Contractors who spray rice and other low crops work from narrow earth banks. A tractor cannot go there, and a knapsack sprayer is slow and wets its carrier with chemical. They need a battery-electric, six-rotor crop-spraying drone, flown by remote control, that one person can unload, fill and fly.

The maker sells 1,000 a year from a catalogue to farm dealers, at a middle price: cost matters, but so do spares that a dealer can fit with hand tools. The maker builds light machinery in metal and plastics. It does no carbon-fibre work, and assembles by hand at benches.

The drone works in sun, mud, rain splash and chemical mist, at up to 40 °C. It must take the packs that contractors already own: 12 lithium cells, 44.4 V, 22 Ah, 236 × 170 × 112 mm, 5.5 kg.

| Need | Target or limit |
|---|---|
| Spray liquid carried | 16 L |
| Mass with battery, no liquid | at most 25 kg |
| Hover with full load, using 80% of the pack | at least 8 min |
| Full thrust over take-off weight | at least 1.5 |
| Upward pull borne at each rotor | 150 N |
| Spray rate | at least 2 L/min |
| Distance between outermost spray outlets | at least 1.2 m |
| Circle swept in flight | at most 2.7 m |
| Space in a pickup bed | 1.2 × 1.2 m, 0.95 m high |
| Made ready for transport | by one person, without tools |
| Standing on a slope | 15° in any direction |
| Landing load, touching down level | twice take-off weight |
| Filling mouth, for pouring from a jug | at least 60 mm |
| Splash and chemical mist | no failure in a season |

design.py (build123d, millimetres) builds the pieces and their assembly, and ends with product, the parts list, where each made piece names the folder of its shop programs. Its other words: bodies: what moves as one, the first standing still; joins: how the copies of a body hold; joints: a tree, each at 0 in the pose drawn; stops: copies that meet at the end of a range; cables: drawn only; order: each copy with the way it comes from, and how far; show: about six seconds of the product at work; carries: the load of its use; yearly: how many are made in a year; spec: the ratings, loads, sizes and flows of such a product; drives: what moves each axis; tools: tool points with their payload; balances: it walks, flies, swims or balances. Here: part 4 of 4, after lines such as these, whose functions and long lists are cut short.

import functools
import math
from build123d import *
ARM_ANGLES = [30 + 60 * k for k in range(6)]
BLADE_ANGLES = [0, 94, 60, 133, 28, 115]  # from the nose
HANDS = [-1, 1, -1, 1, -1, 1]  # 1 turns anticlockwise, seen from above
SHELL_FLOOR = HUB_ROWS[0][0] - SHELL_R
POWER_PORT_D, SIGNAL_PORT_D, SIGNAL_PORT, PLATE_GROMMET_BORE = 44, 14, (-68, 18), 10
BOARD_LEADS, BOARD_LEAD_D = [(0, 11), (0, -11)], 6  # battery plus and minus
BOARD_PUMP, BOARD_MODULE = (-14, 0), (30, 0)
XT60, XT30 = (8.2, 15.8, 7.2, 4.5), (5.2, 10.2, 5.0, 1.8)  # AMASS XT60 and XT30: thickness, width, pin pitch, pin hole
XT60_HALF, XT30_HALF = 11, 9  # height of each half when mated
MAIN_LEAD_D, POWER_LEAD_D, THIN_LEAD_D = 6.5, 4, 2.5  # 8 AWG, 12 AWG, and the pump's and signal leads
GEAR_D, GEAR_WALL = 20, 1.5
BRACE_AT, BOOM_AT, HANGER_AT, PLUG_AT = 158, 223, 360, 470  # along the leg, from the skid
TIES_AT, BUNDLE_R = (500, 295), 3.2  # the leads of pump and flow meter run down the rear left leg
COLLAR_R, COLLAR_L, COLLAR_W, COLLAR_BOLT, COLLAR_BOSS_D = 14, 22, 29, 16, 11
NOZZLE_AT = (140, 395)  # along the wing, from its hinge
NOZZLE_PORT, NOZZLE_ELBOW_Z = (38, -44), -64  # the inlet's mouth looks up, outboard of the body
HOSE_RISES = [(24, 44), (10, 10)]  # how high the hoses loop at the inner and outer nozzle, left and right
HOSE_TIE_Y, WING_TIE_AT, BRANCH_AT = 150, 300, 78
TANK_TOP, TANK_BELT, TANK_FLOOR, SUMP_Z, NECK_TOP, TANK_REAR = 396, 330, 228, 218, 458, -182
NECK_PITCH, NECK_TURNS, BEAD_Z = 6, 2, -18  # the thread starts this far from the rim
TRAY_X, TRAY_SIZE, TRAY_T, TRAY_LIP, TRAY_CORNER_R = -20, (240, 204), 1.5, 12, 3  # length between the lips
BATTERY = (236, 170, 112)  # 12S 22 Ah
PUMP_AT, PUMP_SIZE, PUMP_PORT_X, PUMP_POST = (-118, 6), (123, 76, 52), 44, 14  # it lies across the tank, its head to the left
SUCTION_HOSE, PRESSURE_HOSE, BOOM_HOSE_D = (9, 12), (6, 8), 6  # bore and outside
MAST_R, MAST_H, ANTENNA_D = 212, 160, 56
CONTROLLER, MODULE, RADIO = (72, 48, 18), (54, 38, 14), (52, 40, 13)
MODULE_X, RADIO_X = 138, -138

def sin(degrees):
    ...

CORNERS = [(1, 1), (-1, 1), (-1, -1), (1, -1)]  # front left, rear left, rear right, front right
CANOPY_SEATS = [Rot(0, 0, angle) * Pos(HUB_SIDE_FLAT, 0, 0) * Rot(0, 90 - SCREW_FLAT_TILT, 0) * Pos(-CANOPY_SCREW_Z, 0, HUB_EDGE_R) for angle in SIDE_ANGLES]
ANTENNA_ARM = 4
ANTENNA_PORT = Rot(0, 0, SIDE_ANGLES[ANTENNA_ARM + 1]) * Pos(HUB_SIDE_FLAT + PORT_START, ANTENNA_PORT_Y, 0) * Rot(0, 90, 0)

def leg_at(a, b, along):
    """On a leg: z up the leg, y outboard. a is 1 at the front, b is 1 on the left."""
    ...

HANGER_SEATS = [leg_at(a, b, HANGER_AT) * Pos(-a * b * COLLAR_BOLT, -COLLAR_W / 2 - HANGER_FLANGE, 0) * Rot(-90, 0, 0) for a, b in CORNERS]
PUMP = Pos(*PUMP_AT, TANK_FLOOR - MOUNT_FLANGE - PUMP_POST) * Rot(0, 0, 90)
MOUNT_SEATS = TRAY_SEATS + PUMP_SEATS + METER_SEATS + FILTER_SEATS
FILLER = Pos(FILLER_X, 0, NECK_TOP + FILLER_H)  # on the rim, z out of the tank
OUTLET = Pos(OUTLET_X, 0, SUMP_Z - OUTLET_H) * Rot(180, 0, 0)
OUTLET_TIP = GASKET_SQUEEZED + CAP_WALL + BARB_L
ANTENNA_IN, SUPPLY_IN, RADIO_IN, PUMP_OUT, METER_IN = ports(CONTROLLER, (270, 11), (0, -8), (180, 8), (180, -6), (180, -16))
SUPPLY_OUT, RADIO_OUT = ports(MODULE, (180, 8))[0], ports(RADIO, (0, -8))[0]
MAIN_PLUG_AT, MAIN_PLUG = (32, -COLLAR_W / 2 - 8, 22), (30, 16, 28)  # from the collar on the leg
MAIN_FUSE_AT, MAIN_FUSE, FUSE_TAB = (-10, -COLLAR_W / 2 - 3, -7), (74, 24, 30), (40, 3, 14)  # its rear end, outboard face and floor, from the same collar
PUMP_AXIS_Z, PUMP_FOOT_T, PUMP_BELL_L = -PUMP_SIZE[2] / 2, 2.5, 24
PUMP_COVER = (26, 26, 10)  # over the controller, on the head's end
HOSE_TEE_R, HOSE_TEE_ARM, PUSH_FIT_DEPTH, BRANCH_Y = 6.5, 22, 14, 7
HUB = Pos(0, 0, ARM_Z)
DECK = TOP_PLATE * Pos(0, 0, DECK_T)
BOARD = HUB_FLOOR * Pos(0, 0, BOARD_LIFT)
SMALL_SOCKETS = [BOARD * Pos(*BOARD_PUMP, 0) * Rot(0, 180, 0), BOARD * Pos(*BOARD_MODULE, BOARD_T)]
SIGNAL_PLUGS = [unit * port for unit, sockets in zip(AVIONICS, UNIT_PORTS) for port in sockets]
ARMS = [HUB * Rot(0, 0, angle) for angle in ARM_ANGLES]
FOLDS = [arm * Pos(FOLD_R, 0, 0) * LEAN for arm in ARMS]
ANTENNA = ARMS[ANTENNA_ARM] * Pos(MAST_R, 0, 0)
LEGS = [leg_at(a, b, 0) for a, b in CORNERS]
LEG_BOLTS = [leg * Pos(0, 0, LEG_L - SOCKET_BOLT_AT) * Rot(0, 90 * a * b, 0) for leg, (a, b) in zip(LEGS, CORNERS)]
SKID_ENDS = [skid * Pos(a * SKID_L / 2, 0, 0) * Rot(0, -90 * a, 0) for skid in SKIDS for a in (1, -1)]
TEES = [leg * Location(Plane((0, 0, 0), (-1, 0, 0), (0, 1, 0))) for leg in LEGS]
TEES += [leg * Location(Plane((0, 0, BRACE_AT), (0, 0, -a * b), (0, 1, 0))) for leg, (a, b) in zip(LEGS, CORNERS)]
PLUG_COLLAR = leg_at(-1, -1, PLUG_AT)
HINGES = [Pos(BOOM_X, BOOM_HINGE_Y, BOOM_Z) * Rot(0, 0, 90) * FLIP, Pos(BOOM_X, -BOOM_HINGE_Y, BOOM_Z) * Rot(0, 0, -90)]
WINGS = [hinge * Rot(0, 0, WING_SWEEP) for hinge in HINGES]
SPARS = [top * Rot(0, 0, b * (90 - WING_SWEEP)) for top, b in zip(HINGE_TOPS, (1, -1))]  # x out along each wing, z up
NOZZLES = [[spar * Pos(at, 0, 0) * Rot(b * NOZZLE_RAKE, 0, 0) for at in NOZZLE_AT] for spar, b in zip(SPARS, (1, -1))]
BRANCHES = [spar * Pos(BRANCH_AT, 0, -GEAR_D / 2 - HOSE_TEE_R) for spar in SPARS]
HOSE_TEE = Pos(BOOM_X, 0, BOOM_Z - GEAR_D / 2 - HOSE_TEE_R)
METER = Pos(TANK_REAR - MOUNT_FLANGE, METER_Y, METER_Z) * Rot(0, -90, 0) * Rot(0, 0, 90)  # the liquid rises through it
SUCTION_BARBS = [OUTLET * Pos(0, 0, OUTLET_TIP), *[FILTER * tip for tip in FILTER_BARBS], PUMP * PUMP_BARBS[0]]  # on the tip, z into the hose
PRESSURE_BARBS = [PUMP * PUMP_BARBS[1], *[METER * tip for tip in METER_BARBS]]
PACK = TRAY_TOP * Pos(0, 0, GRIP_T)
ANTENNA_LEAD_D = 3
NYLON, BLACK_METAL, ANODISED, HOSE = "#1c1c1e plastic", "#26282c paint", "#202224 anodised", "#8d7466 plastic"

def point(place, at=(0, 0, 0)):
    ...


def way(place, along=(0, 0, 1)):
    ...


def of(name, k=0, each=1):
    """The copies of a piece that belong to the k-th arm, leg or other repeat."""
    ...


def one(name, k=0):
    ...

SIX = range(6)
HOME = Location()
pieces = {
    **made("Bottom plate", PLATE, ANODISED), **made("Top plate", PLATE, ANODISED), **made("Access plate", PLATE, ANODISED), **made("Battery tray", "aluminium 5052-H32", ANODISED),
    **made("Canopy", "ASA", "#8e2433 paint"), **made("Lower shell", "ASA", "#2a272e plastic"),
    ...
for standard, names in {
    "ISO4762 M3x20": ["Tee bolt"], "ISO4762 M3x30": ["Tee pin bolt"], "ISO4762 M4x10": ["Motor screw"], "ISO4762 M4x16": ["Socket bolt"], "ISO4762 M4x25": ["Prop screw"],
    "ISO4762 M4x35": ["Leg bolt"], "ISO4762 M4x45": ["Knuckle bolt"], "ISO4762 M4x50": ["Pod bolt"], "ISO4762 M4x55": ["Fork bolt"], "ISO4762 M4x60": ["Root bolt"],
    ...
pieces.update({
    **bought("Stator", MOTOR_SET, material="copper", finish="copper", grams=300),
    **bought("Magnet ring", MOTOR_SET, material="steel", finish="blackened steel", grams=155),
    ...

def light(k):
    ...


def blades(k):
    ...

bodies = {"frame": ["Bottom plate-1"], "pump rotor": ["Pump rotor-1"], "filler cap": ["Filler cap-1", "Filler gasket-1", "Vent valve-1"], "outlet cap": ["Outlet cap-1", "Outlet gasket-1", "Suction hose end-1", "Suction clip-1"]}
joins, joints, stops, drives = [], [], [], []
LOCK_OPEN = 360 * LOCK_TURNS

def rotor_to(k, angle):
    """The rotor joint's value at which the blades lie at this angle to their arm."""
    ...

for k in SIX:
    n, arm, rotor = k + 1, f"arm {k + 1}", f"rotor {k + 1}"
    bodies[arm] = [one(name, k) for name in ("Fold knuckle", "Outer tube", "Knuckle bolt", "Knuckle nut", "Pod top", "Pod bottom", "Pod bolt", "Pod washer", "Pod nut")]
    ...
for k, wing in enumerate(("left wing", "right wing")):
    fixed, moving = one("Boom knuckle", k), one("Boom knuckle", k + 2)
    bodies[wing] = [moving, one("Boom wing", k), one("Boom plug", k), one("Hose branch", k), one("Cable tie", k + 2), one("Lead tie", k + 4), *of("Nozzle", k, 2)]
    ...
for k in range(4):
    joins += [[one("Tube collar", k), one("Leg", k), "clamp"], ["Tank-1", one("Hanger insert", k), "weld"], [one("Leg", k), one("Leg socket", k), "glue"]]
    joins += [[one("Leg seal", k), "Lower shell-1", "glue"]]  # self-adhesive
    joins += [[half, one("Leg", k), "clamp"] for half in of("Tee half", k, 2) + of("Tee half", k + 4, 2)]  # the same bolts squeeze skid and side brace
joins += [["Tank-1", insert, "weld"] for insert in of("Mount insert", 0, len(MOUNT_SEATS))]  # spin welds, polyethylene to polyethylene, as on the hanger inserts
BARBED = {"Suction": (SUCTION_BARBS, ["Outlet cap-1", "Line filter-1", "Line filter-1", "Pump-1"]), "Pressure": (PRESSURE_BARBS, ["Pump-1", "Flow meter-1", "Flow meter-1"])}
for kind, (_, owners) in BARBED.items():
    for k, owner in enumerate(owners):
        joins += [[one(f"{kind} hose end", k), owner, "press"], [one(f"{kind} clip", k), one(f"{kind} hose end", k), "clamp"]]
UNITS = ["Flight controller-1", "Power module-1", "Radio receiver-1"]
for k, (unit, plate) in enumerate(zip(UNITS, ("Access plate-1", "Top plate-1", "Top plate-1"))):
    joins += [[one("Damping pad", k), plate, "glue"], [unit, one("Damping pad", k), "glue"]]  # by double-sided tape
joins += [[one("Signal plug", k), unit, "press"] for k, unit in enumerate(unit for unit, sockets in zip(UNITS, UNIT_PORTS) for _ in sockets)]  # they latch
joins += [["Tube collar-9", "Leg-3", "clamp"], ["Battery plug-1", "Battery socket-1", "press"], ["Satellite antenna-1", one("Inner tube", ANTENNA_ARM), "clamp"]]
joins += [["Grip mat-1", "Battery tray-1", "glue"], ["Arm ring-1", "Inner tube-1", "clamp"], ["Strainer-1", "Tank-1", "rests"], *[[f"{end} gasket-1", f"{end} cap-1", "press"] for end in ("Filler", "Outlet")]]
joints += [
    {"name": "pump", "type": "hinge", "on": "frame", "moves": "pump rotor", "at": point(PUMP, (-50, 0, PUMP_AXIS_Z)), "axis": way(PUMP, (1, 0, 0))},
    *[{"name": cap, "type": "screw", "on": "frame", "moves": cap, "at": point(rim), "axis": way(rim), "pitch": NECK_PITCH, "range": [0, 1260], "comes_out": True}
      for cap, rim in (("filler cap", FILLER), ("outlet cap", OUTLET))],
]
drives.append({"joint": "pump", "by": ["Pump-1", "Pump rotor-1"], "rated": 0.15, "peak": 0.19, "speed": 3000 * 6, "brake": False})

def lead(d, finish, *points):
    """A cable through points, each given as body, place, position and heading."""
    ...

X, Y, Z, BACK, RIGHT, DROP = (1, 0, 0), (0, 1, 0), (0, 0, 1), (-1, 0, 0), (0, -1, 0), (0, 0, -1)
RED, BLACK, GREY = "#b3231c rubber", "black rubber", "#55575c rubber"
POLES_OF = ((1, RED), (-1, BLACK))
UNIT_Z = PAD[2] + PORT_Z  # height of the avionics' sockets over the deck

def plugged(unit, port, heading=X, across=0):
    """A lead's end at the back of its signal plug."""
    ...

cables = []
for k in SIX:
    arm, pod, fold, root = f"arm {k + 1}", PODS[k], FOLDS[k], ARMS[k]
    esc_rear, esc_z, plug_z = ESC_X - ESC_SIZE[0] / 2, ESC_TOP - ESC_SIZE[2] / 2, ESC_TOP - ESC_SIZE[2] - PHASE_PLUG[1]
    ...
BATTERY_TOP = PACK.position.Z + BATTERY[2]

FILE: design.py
def down_leg(back, side):
    """A lead in the bundle behind the rear left leg, clear of the battery's way out: through both ties and over the tank's collar."""
    stations = [(TIES_AT[0], 0), (HANGER_AT + 50, 0), (HANGER_AT, COLLAR_R - GEAR_D / 2), (TIES_AT[1], 0)]
    return [("frame", leg_at(-1, 1, along), (-GEAR_D / 2 - BUNDLE_R - lift - 1.3 * back, 1.3 * side, 0), DROP) for along, lift in stations]


def to_pump(side, up):
    """On from that bundle, under the tank, into the cover of the pump's controller."""
    cover = PUMP_SIZE[0] / 2 + PUMP_COVER[2]
    return [("frame", HOME, (-100 - side, 180, 232 + up), (-0.7, -1, -0.9)), *[("frame", PUMP, (x, side, PUMP_AXIS_Z + up), BACK) for x in (cover + 8, cover)]]


for (s, colour), (x, y) in zip(POLES_OF, BOARD_LEADS):
    pin = (MAIN_PLUG_AT[1], MAIN_PLUG_AT[2] - 7 * s)  # plus is the lower one, in line with its fuse
    from_socket = ("frame", PLUG_COLLAR, (MAIN_PLUG_AT[0] - MAIN_PLUG[0], *pin), BACK)
    if s > 0:  # by way of the fuse, and out of its holder's top
        cables.append(lead(MAIN_LEAD_D, colour, from_socket, ("frame", PLUG_COLLAR, (MAIN_FUSE_AT[0], *pin), BACK)))
        climb = [("frame", PLUG_COLLAR, (MAIN_FUSE_AT[0] - MAIN_FUSE[0] + 10, MAIN_FUSE_AT[1] - MAIN_FUSE[1] / 2, MAIN_FUSE_AT[2] + MAIN_FUSE[2]), Z),
                 ("frame", HOME, (12, -98, BATTERY_TOP + 8), (-0.1, 0.6, 0.6))]
    else:
        climb = [from_socket, ("frame", HOME, (-20, -104, BATTERY_TOP + 8), (0.3, 0.6, 0.6))]
    cables += [
        lead(MAIN_LEAD_D, colour, ("frame", PACK, (-BATTERY[0] / 2, -40, 60 - 7 * s), BACK), ("frame", PACK, (-BATTERY[0] / 2 - 55, -82, 68 - 7 * s), RIGHT),
             ("frame", PLUG_COLLAR, (MAIN_PLUG_AT[0] + MAIN_PLUG[0], *pin), BACK)),
        lead(MAIN_LEAD_D, colour, *climb,
             ("frame", HOME, (5 * s + 2, -50, BATTERY_TOP + 18), Y), ("frame", HUB, (x, y, SHELL_FLOOR - 4), Z), ("frame", BOARD, (x, y, 0), Z)),
        lead(2, colour, ("frame", SMALL_SOCKETS[1], (0, s * XT30[2] / 2, 2 * XT30_HALF), Z), ("frame", HUB, (44, 8 + 1.5 * s, 14), (1, 0.7, 0.3)),
             ("frame", DECK, (64 + 2 * s, 18, -1), (0.6, 0, 1)), ("frame", DECK, (86, 14 + 1.5 * s, UNIT_Z), (1, -0.3, 0)), ("frame", DECK, (MODULE_X - MODULE[0] / 2, 10 + 2 * s, UNIT_Z), X)),
        lead(THIN_LEAD_D, colour, ("frame", SMALL_SOCKETS[0], (0, s * XT30[2] / 2, 2 * XT30_HALF), Z), ("frame", HUB, (BOARD_PUMP[0], s * XT30[2] / 2, SHELL_FLOOR - 6), DROP),
             ("frame", HOME, (-36, 30 + 2 * s, BATTERY_TOP + 22), (-1, 1.4, 0)), ("frame", HOME, (-76, 108, BATTERY_TOP + 18 + 1.3 * s), (-0.2, 1, -0.2)), *down_leg(-1, s),
             *to_pump(1.4 * s, 0)),
    ]
for s, port, end in ((-1, PUMP_OUT, to_pump(0, 2.6)),
                     (1, METER_IN, [("frame", HOME, (-104, 192, 270), (-1, -0.8, 0)), ("frame", HOME, (-180, 92, 286), (-0.5, -1, 0.1)), ("frame", METER, (19, 0, 6), BACK)])):
    x, y = SIGNAL_PORT
    cables.append(lead(THIN_LEAD_D, GREY, plugged(0, port), ("frame", DECK, (x + 10, y + 3 * s - 2, UNIT_Z), (-1, 0.3 - 0.2 * s, 0)), ("frame", DECK, (x, y + 2 * s, -1), DROP),
                       ("frame", HUB, (x, y + 2 * s, SHELL_FLOOR - 6), DROP), ("frame", HOME, (x - 4 - 2 * s, 44, BATTERY_TOP + 22), Y),
                       ("frame", HOME, (-80, 108, BATTERY_TOP + 18 + 1.3 * s), (0, 1, -0.2)), *down_leg(1, s), *end))


def barbed(barb, away, body="frame"):
    """A hose's end at the tip of its barb."""
    return body, barb, (0, 0, 0), (0, 0, away)


port, arm = HUB * ANTENNA_PORT, ARMS[ANTENNA_ARM]
cables += [
    *[lead(1.4, colour, plugged(unit, start, X, 2 * s), plugged(0, end, BACK, -2 * s))
      for unit, start, end in ((1, SUPPLY_OUT, SUPPLY_IN), (2, RADIO_OUT, RADIO_IN)) for s, colour in (*POLES_OF, (0, GREY))],
    lead(ANTENNA_LEAD_D, BLACK, ("frame", ANTENNA, (0, 8, MAST_H - 7.5), DROP), ("frame", ANTENNA, (0, 6, 110), DROP), ("frame", ANTENNA, (0, 11, 56), (0, 0.3, -1)),
         ("frame", ANTENNA, (-6, 52, 14), (-0.2, 0.7, -1)), ("frame", port, (0, 0, 17), DROP), ("frame", port, (0, 0, 3), DROP), ("frame", arm, (150, 40, 0), BACK),
         ("frame", arm, (106, 39, 2), BACK), ("frame", arm, (82, 10, 12), (-0.3, -0.6, 0.6)), ("frame", arm, (78, 5, deck - 1), Z), ("frame", arm, (64, 8, deck + UNIT_Z), BACK),
         plugged(0, ANTENNA_IN, BACK)),
    # Hoses: sump, line filter, pump, flow meter, tee, a branch on each wing, nozzles
    lead(SUCTION_HOSE[1], HOSE, barbed(SUCTION_BARBS[0], 1, "outlet cap"), ("frame", HOME, (0, -22, 134), (-1, -0.6, 0)), ("frame", HOME, (-90, -80, 176), (-1, -0.5, 0.5)),
         ("frame", HOME, (-172, -98, 202), (-1, 0, 0.15)), barbed(SUCTION_BARBS[1], -1)),
    lead(SUCTION_HOSE[1], HOSE, barbed(SUCTION_BARBS[2], 1), ("frame", HOME, (-202, 42, 199), (1, 0.8, -0.55)), barbed(SUCTION_BARBS[3], -1)),
    lead(PRESSURE_HOSE[1], HOSE, barbed(PRESSURE_BARBS[0], 1), ("frame", HOME, (-37, 92, 174), (0, 1, -0.25)), ("frame", HOME, (-80, 134, 164), BACK),
         ("frame", HOME, (-212, 56, 205), (0.1, -0.4, 1)), barbed(PRESSURE_BARBS[1], -1)),  # round the pump's left end, clear of stubble
    lead(PRESSURE_HOSE[1], HOSE, barbed(PRESSURE_BARBS[2], 1), ("frame", HOME, (-222, 46, 348), (-1, 0.9, 0)), ("frame", HOME, (-243, 66, 320), DROP), ("frame", HOME, (-234, 64, 210), (0.2, 0, -1)),
         ("frame", HOME, (-184, 54, 140), (1, -0.2, -0.4)), ("frame", HOME, (-76, 20, 120), (1, -0.45, 0.1)), ("frame", HOSE_TEE, (0, 0, -HOSE_TEE_ARM), Z),
         ("frame", HOSE_TEE, (0, 0, PUSH_FIT_DEPTH - HOSE_TEE_ARM), Z)),
]


def into_nozzle(wing, nozzle, side, rise):
    """A hose's loop past a nozzle's clamp, on that side of the wing, and down into its elbow."""
    x, z = NOZZLE_PORT
    return [(wing, nozzle, (16, 28 * side, rise), X), (wing, nozzle, (x + 4, (17 + rise / 6) * side, rise - 26), (0, -0.4 * side, -1)),
            *[(wing, nozzle, (x, 0, z - depth), DROP) for depth in (0, PUSH_FIT_DEPTH)]]


for (inner, outer), spar, branch, wing, s, rises in zip(NOZZLES, SPARS, BRANCHES, ("left wing", "right wing"), (1, -1), HOSE_RISES):
    depths, lying = (HOSE_TEE_ARM - PUSH_FIT_DEPTH, HOSE_TEE_ARM), GEAR_D / 2 + BUNDLE_R
    cables += [
        lead(BOOM_HOSE_D, HOSE, *[("frame", HOSE_TEE, (0, s * y, 0), (0, s, 0)) for y in depths],
             ("frame", HOSE_TEE, (0, s * HOSE_TIE_Y, HOSE_TEE_R - BUNDLE_R), (0, s, 0)), ("frame", HOSE_TEE, (16, s * 232, -4), (0, s, -0.1)),
             (wing, spar, (10, -s * 8, -40), X), *[(wing, branch, (-x, 0, 0), X) for x in reversed(depths)]),
        lead(BOOM_HOSE_D, HOSE, *[(wing, branch, (x, s * BRANCH_Y, 0), X) for x in depths], (wing, inner, (-16, s * 19, rises[0] / 3 - 14), (1, s * 0.6, 1.2)),
             *into_nozzle(wing, inner, s, rises[0])),
        lead(BOOM_HOSE_D, HOSE, *[(wing, branch, (x, -s * BRANCH_Y, 0), X) for x in depths], (wing, spar, (NOZZLE_AT[0] - 6, -s * 17, -12), (1, -s * 0.2, 0.3)),
             (wing, spar, (NOZZLE_AT[0] + 70, -s * 20, 14), X), (wing, spar, (WING_TIE_AT, -s * lying, 0), X), *into_nozzle(wing, outer, -s, rises[1])),
    ]


def put(copies, place=HOME, along=Z, travel=60):
    return {"put": [copies] if isinstance(copies, str) else copies, "from": way(place, along), "travel": travel}


def aside(name, first, *steps):
    return {"group": name, "steps": [{"put": [first]}, *steps]}


def arm_steps(k):
    """One arm, built on the bench and pushed into the hub."""
    n, fold, root = k + 1, FOLDS[k], ARMS[k]
    outer, inner = of("Bearing outer ring", k, 2), of("Bearing inner ring", k, 2)
    return [aside(f"arm {n}", one("Inner tube", k),
                  *([put("Satellite antenna-1", root, BACK, 140)] if k == ANTENNA_ARM else []), *([put("Arm ring-1", root, X, 100)] if k == 0 else []),
                  put(one("Fold fork", k), fold, X), put(one("Fork bolt", k), fold, Z, 70), put(one("Fork nut", k), fold, DROP, 30),
                  put(one("Fold knuckle", k), fold, X), put(of("Pivot washer", k, 2), fold, (3, -1, 0), 30), put(one("Pivot bush", k), fold, Z, 20), put(one("Pivot bolt", k), fold, Z, 70),
                  *[put(copy, fold, DROP, 30) for copy in (one("Lug washer", k), *of("Pivot spring", k, 2), one("Pivot nut", k))],
                  put(one("Lock sleeve", k), fold, X, 90), put(one("Outer tube", k), fold, X, 100), put(one("Knuckle bolt", k), fold, Z, 70), put(one("Knuckle nut", k), fold, DROP, 30),
                  aside(f"pod {n}", one("Pod top", k),
                        aside(f"motor {n}", one("Motor base", k), put([outer[0], inner[0]], along=DROP, travel=20), put(one("Bearing spacer", k), travel=30),
                              put([outer[1], inner[1]], travel=20), put(one("Stator", k), travel=40),
                              aside(f"bell {n}", one("Motor bell", k), put(one("Motor shaft", k)), put(one("Magnet ring", k), along=DROP, travel=20)),
                              put(f"@bell {n}"), put(one("Shaft washer", k), along=DROP, travel=15), put(one("Shaft screw", k), along=DROP, travel=20)),
                        put(f"@motor {n}", travel=20), put(of("Motor screw", k, 4), along=DROP, travel=50), put([one("Lead bush", k), one("Heat pad", k)], along=DROP, travel=40),
                        put(one("Speed controller", k), along=DROP, travel=40),
                        put(of("Controller screw", k, 2) + of("Phase plug", k, 3), along=DROP, travel=40)),
                  put(f"@pod {n}"), put(one("Pod bolt", k), travel=70), aside(f"tub {n}", one("Pod bottom", k), put(light(k), travel=40)), put(f"@tub {n}", along=DROP),
                  put([*of("Pod screw", k, 4), one("Pod washer", k)], along=DROP, travel=50), put(one("Pod nut", k), along=DROP, travel=30)),
            put(f"@arm {n}", root, X, 140), put(one("Retaining screw", k)), put(one("Arm plug", k), travel=90)]


def propeller_steps(k):
    """One propeller, built and balanced on the bench and screwed to its motor."""
    washers = of("Blade washer", k, 4)
    return [aside(f"propeller {k + 1}", one("Prop hub", k), put(washers[0::2]), put(blades(k)), put(washers[1::2]), put(of("Blade spring", k, 2)), put(one("Prop cap", k)),
                  put(of("Blade screw", k, 2)), put(of("Blade nut", k, 2), along=DROP, travel=20)),
            put(f"@propeller {k + 1}"), put(of("Prop screw", k, 4))]


def tee_steps(k):
    halves = of("Tee half", k, 2)
    return [put(halves[0], TEES[k], Z, 30), put(halves[1], TEES[k], DROP, 30), put(of("Tee bolt", k, 2) + of("Tee pin bolt", k), TEES[k], Z, 40),
            put(of("Tee nut", k, 2) + of("Tee pin nut", k), TEES[k], DROP, 30)]


def screw_on(name, rim):
    return {**put(name, rim, Z, 30), "lead": NECK_PITCH, "at": point(rim)}


order = [  # root bolts and collars are drawn tight only once their tubes are in, and leads and hoses are laid on the way
    {"put": ["Bottom plate-1"]}, put(of("Root nut", 0, 24), along=DROP, travel=20), put("Plate grommet-1", travel=20),
    put(of("Stop screw", 0, 6), along=DROP), put(of("Stop nut", 0, 6)), put(of("Standoff", 0, 6)), put(of("Standoff screw", 0, 6), along=DROP),
    put(of("Board post", 0, 6)), put(of("Post nut", 0, 6), along=DROP),
    put(of("Leg socket", 0, 4), along=DROP), put(of("Socket bolt", 0, 16), along=DROP, travel=80), put(of("Socket nut", 0, 16)),
    aside("board", "Power board-1", put(of("Arm socket", 0, 6), travel=20), put("Small socket-1", along=DROP, travel=20), put("Small socket-2", travel=20)),
    put("@board", travel=80), put(of("Board screw", 0, 6)), put("Small plug-1", along=DROP),
    put(of("Root clamp", 0, 12)[0::2]), put(of("Root clamp", 0, 12)[1::2]), put(of("Clamp insert", 0, 6), travel=20), put("Top plate-1"), put(of("Root bolt", 0, 24), travel=80),
    aside("shell", "Lower shell-1", *[put(one("Shell insert", k), CANOPY_SEATS[k], Z, 20) for k in SIX], put([*of("Arm grommet", 0, 6), "Antenna grommet-1"]),
          put(["Power grommet-1", "Signal grommet-1"], along=DROP, travel=20)),
    put("@shell", along=DROP, travel=130), put(of("Shell screw", 0, 6), travel=80),
    *[step for k in SIX for step in arm_steps(k)],
    put("Small plug-2", travel=90),
]
for k, (a, b) in enumerate(CORNERS):
    order += [put(one("Leg seal", k), LEGS[k], DROP, 50), put(one("Leg", k), LEGS[k], DROP, 80), put(one("Leg bolt", k), LEG_BOLTS[k], Z, 50), put(one("Leg nut", k), LEG_BOLTS[k], DROP, 20)]
    order += [put("Tube collar-9", LEGS[k], DROP, PLUG_AT + 20)] if (a, b) == (-1, -1) else []
    order += [put(one("Tube collar", k), LEGS[k], DROP, HANGER_AT + 20)]
    order += [put(one("Tube collar", 3 + k), LEGS[k], DROP, BOOM_AT + 20)] if a < 0 else []
order += [
    aside("tank", "Tank-1",  # its inserts are spun in first, and it is leak-tested with them
          *[put(one("Hanger insert", k), seat, Z, 30) for k, seat in enumerate(HANGER_SEATS)], *[put(one("Mount insert", k), seat, Z, 30) for k, seat in enumerate(MOUNT_SEATS)],
          aside("outlet", "Outlet cap-1", put("Outlet gasket-1", OUTLET, DROP, 30)), screw_on("@outlet", OUTLET),
          put(["Pump-1", "Pump rotor-1"], along=DROP), put(of("Pump screw", 0, 4), along=DROP),
          put(["Flow meter-1", "Line filter-1"], METER, Z, 40), put(of("Mount screw", 1, 4), METER, Z, 50), put("Battery tray-1", travel=90), put(of("Mount screw", 0, 4), travel=90), put("Grip mat-1", travel=30)),
    put("@tank", along=DROP, travel=500), *[put(one("Hanger bolt", k), seat) for k, seat in enumerate(HANGER_SEATS)],
    put(["Tube collar-7", "Tube collar-8"], along=DROP, travel=240), put("Boom centre-1", along=Y, travel=560),
    put(of("Boom bolt", 0, 2), along=BACK, travel=80), put(of("Boom nut", 0, 2), along=X, travel=30),
    put("Hose tee-1", along=DROP), {"put": of("Cable tie", 0, 2) + of("Lead tie", 0, 4), "in_place": "tied"},
    *[put(one(f"{kind} {part}", k), barb, Z, 20) for kind, (barbs, _) in BARBED.items() for k, barb in enumerate(barbs) for part in ("hose end", "clip")],
]
for k, s in enumerate((1, -1)):
    order += [put(one("Side brace", k), LEGS[2 * k], Y), put(one("Skid", k), along=DROP, travel=40), *[put(one("Skid cap", n), SKID_ENDS[n], DROP, 40) for n in (2 * k, 2 * k + 1)]]
    order += [put(one("Boom knuckle", k), along=(0, s, 0)), put(one("Friction washer", k), HINGES[k], Z, 30),
              aside(f"wing {k + 1}", one("Boom wing", k), put(one("Boom knuckle", k + 2), WINGS[k], BACK), *[put(nozzle, WINGS[k], X, 340) for nozzle in of("Nozzle", k, 2)],
                    put(one("Boom plug", k), WINGS[k], X, 20), put(one("Hose branch", k), along=DROP, travel=20), {"put": [one("Cable tie", k + 2), one("Lead tie", k + 4)], "in_place": "tied"}),
              put(f"@wing {k + 1}", HINGES[k], Z, 40), put(one("Wing bolt", k), travel=40), *[put(one(name, k), along=DROP, travel=30) for name in ("Wing spring", "Wing nut")]]
order += [step for k in range(len(TEES)) for step in tee_steps(k)]
order += [
    put("Battery socket-1", PLUG_COLLAR, X), put("Main fuse-1", PLUG_COLLAR, RIGHT, 40), put("Seat bolt-1", PLUG_COLLAR, Y), put("Seat nut-1", PLUG_COLLAR, RIGHT, 20),
    put("Access plate-1"), put(of("Standoff screw", 1, 6)), put(of("Damping pad", 0, 3)), put(UNITS),
    *[put(one("Signal plug", k), plug, X, 12) for k, plug in enumerate(SIGNAL_PLUGS)],
    put("Canopy-1", travel=90), *[put(one("Canopy screw", k), CANOPY_SEATS[k], Z, 30) for k in SIX],
    *[step for k in SIX for step in propeller_steps(k)],
    put("Strainer-1", travel=80), aside("filler", "Filler cap-1", put("Filler gasket-1", along=DROP, travel=30), put("Vent valve-1", travel=20)), screw_on("@filler", FILLER),
    {"put": ["Battery-1"], "path": [[0, 0, TRAY_LIP + 1], [320 * v for v in way(HOME, BACK)]]}, {"put": of("Battery strap", 0, 2), "in_place": "tied"}, put("Battery plug-1", PLUG_COLLAR, X),
]


def stow(locks, blade, fold, wing):
    pose = {"left wing": wing, "right wing": wing}
    for k in SIX:
        n, across = k + 1, rotor_to(k, 90)
        side = round(sin(BLADE_ANGLES[k] + HANDS[k] * across - ARM_ANGLES[k]))
        pose.update({f"lock {n}": locks, f"fold {n}": fold, f"rotor {n}": across, f"blade {n}a": side * blade, f"blade {n}b": -side * blade})
    return pose


show = [
    {"move": stow(LOCK_OPEN, 80, 0, 0), "seconds": 0.8},
    {"move": stow(LOCK_OPEN, 80, 105, 75), "seconds": 1.0},
    {"move": stow(LOCK_OPEN, 80, 0, 0), "seconds": 1.0},
    {"move": stow(0, 0, 0, 0), "seconds": 0.8},
    {"light": True, "seconds": 0.3},
    {"move": {**{f"rotor {k + 1}": 5 * 360 for k in SIX}, "pump": 8 * 360}, "seconds": 3, "steady": True},
]


product = {
    "name": "Agricultural spraying hexacopter",
    "yearly": 1000,
    "pieces": pieces,
    "bodies": bodies,
    "joins": joins,
    "joints": joints,
    "stops": stops,
    "drives": drives,
    "tools": [{"on": "Tank-1", "at": point(HOME, (0, 0, TANK_BELT)), "payload_kg": 17}],
    "balances": True,
    "cables": cables,
    "order": order,
    "show": show,
    "carries": [{"on": ["Tank-1"], "newtons": 167}],  # a brim-full tank of 16.7 L; 16 L is its rating
    "spec": {
        "grams": 21700,
        "volts": 44.4, "watts": 4900,
        "loads": [{"on": "Prop hub-1", "newtons": 150, "way": [0, 0, 1]}],
        "flows": [{"of": "water", "bar": 0.03, "in": point(FILLER, (0, 15, -12)), "out": point(OUTLET, (0, 0, OUTLET_TIP - 2)), "bore": 5}],  # the tank only: from there the liquid runs in hoses and bought units
    },
}
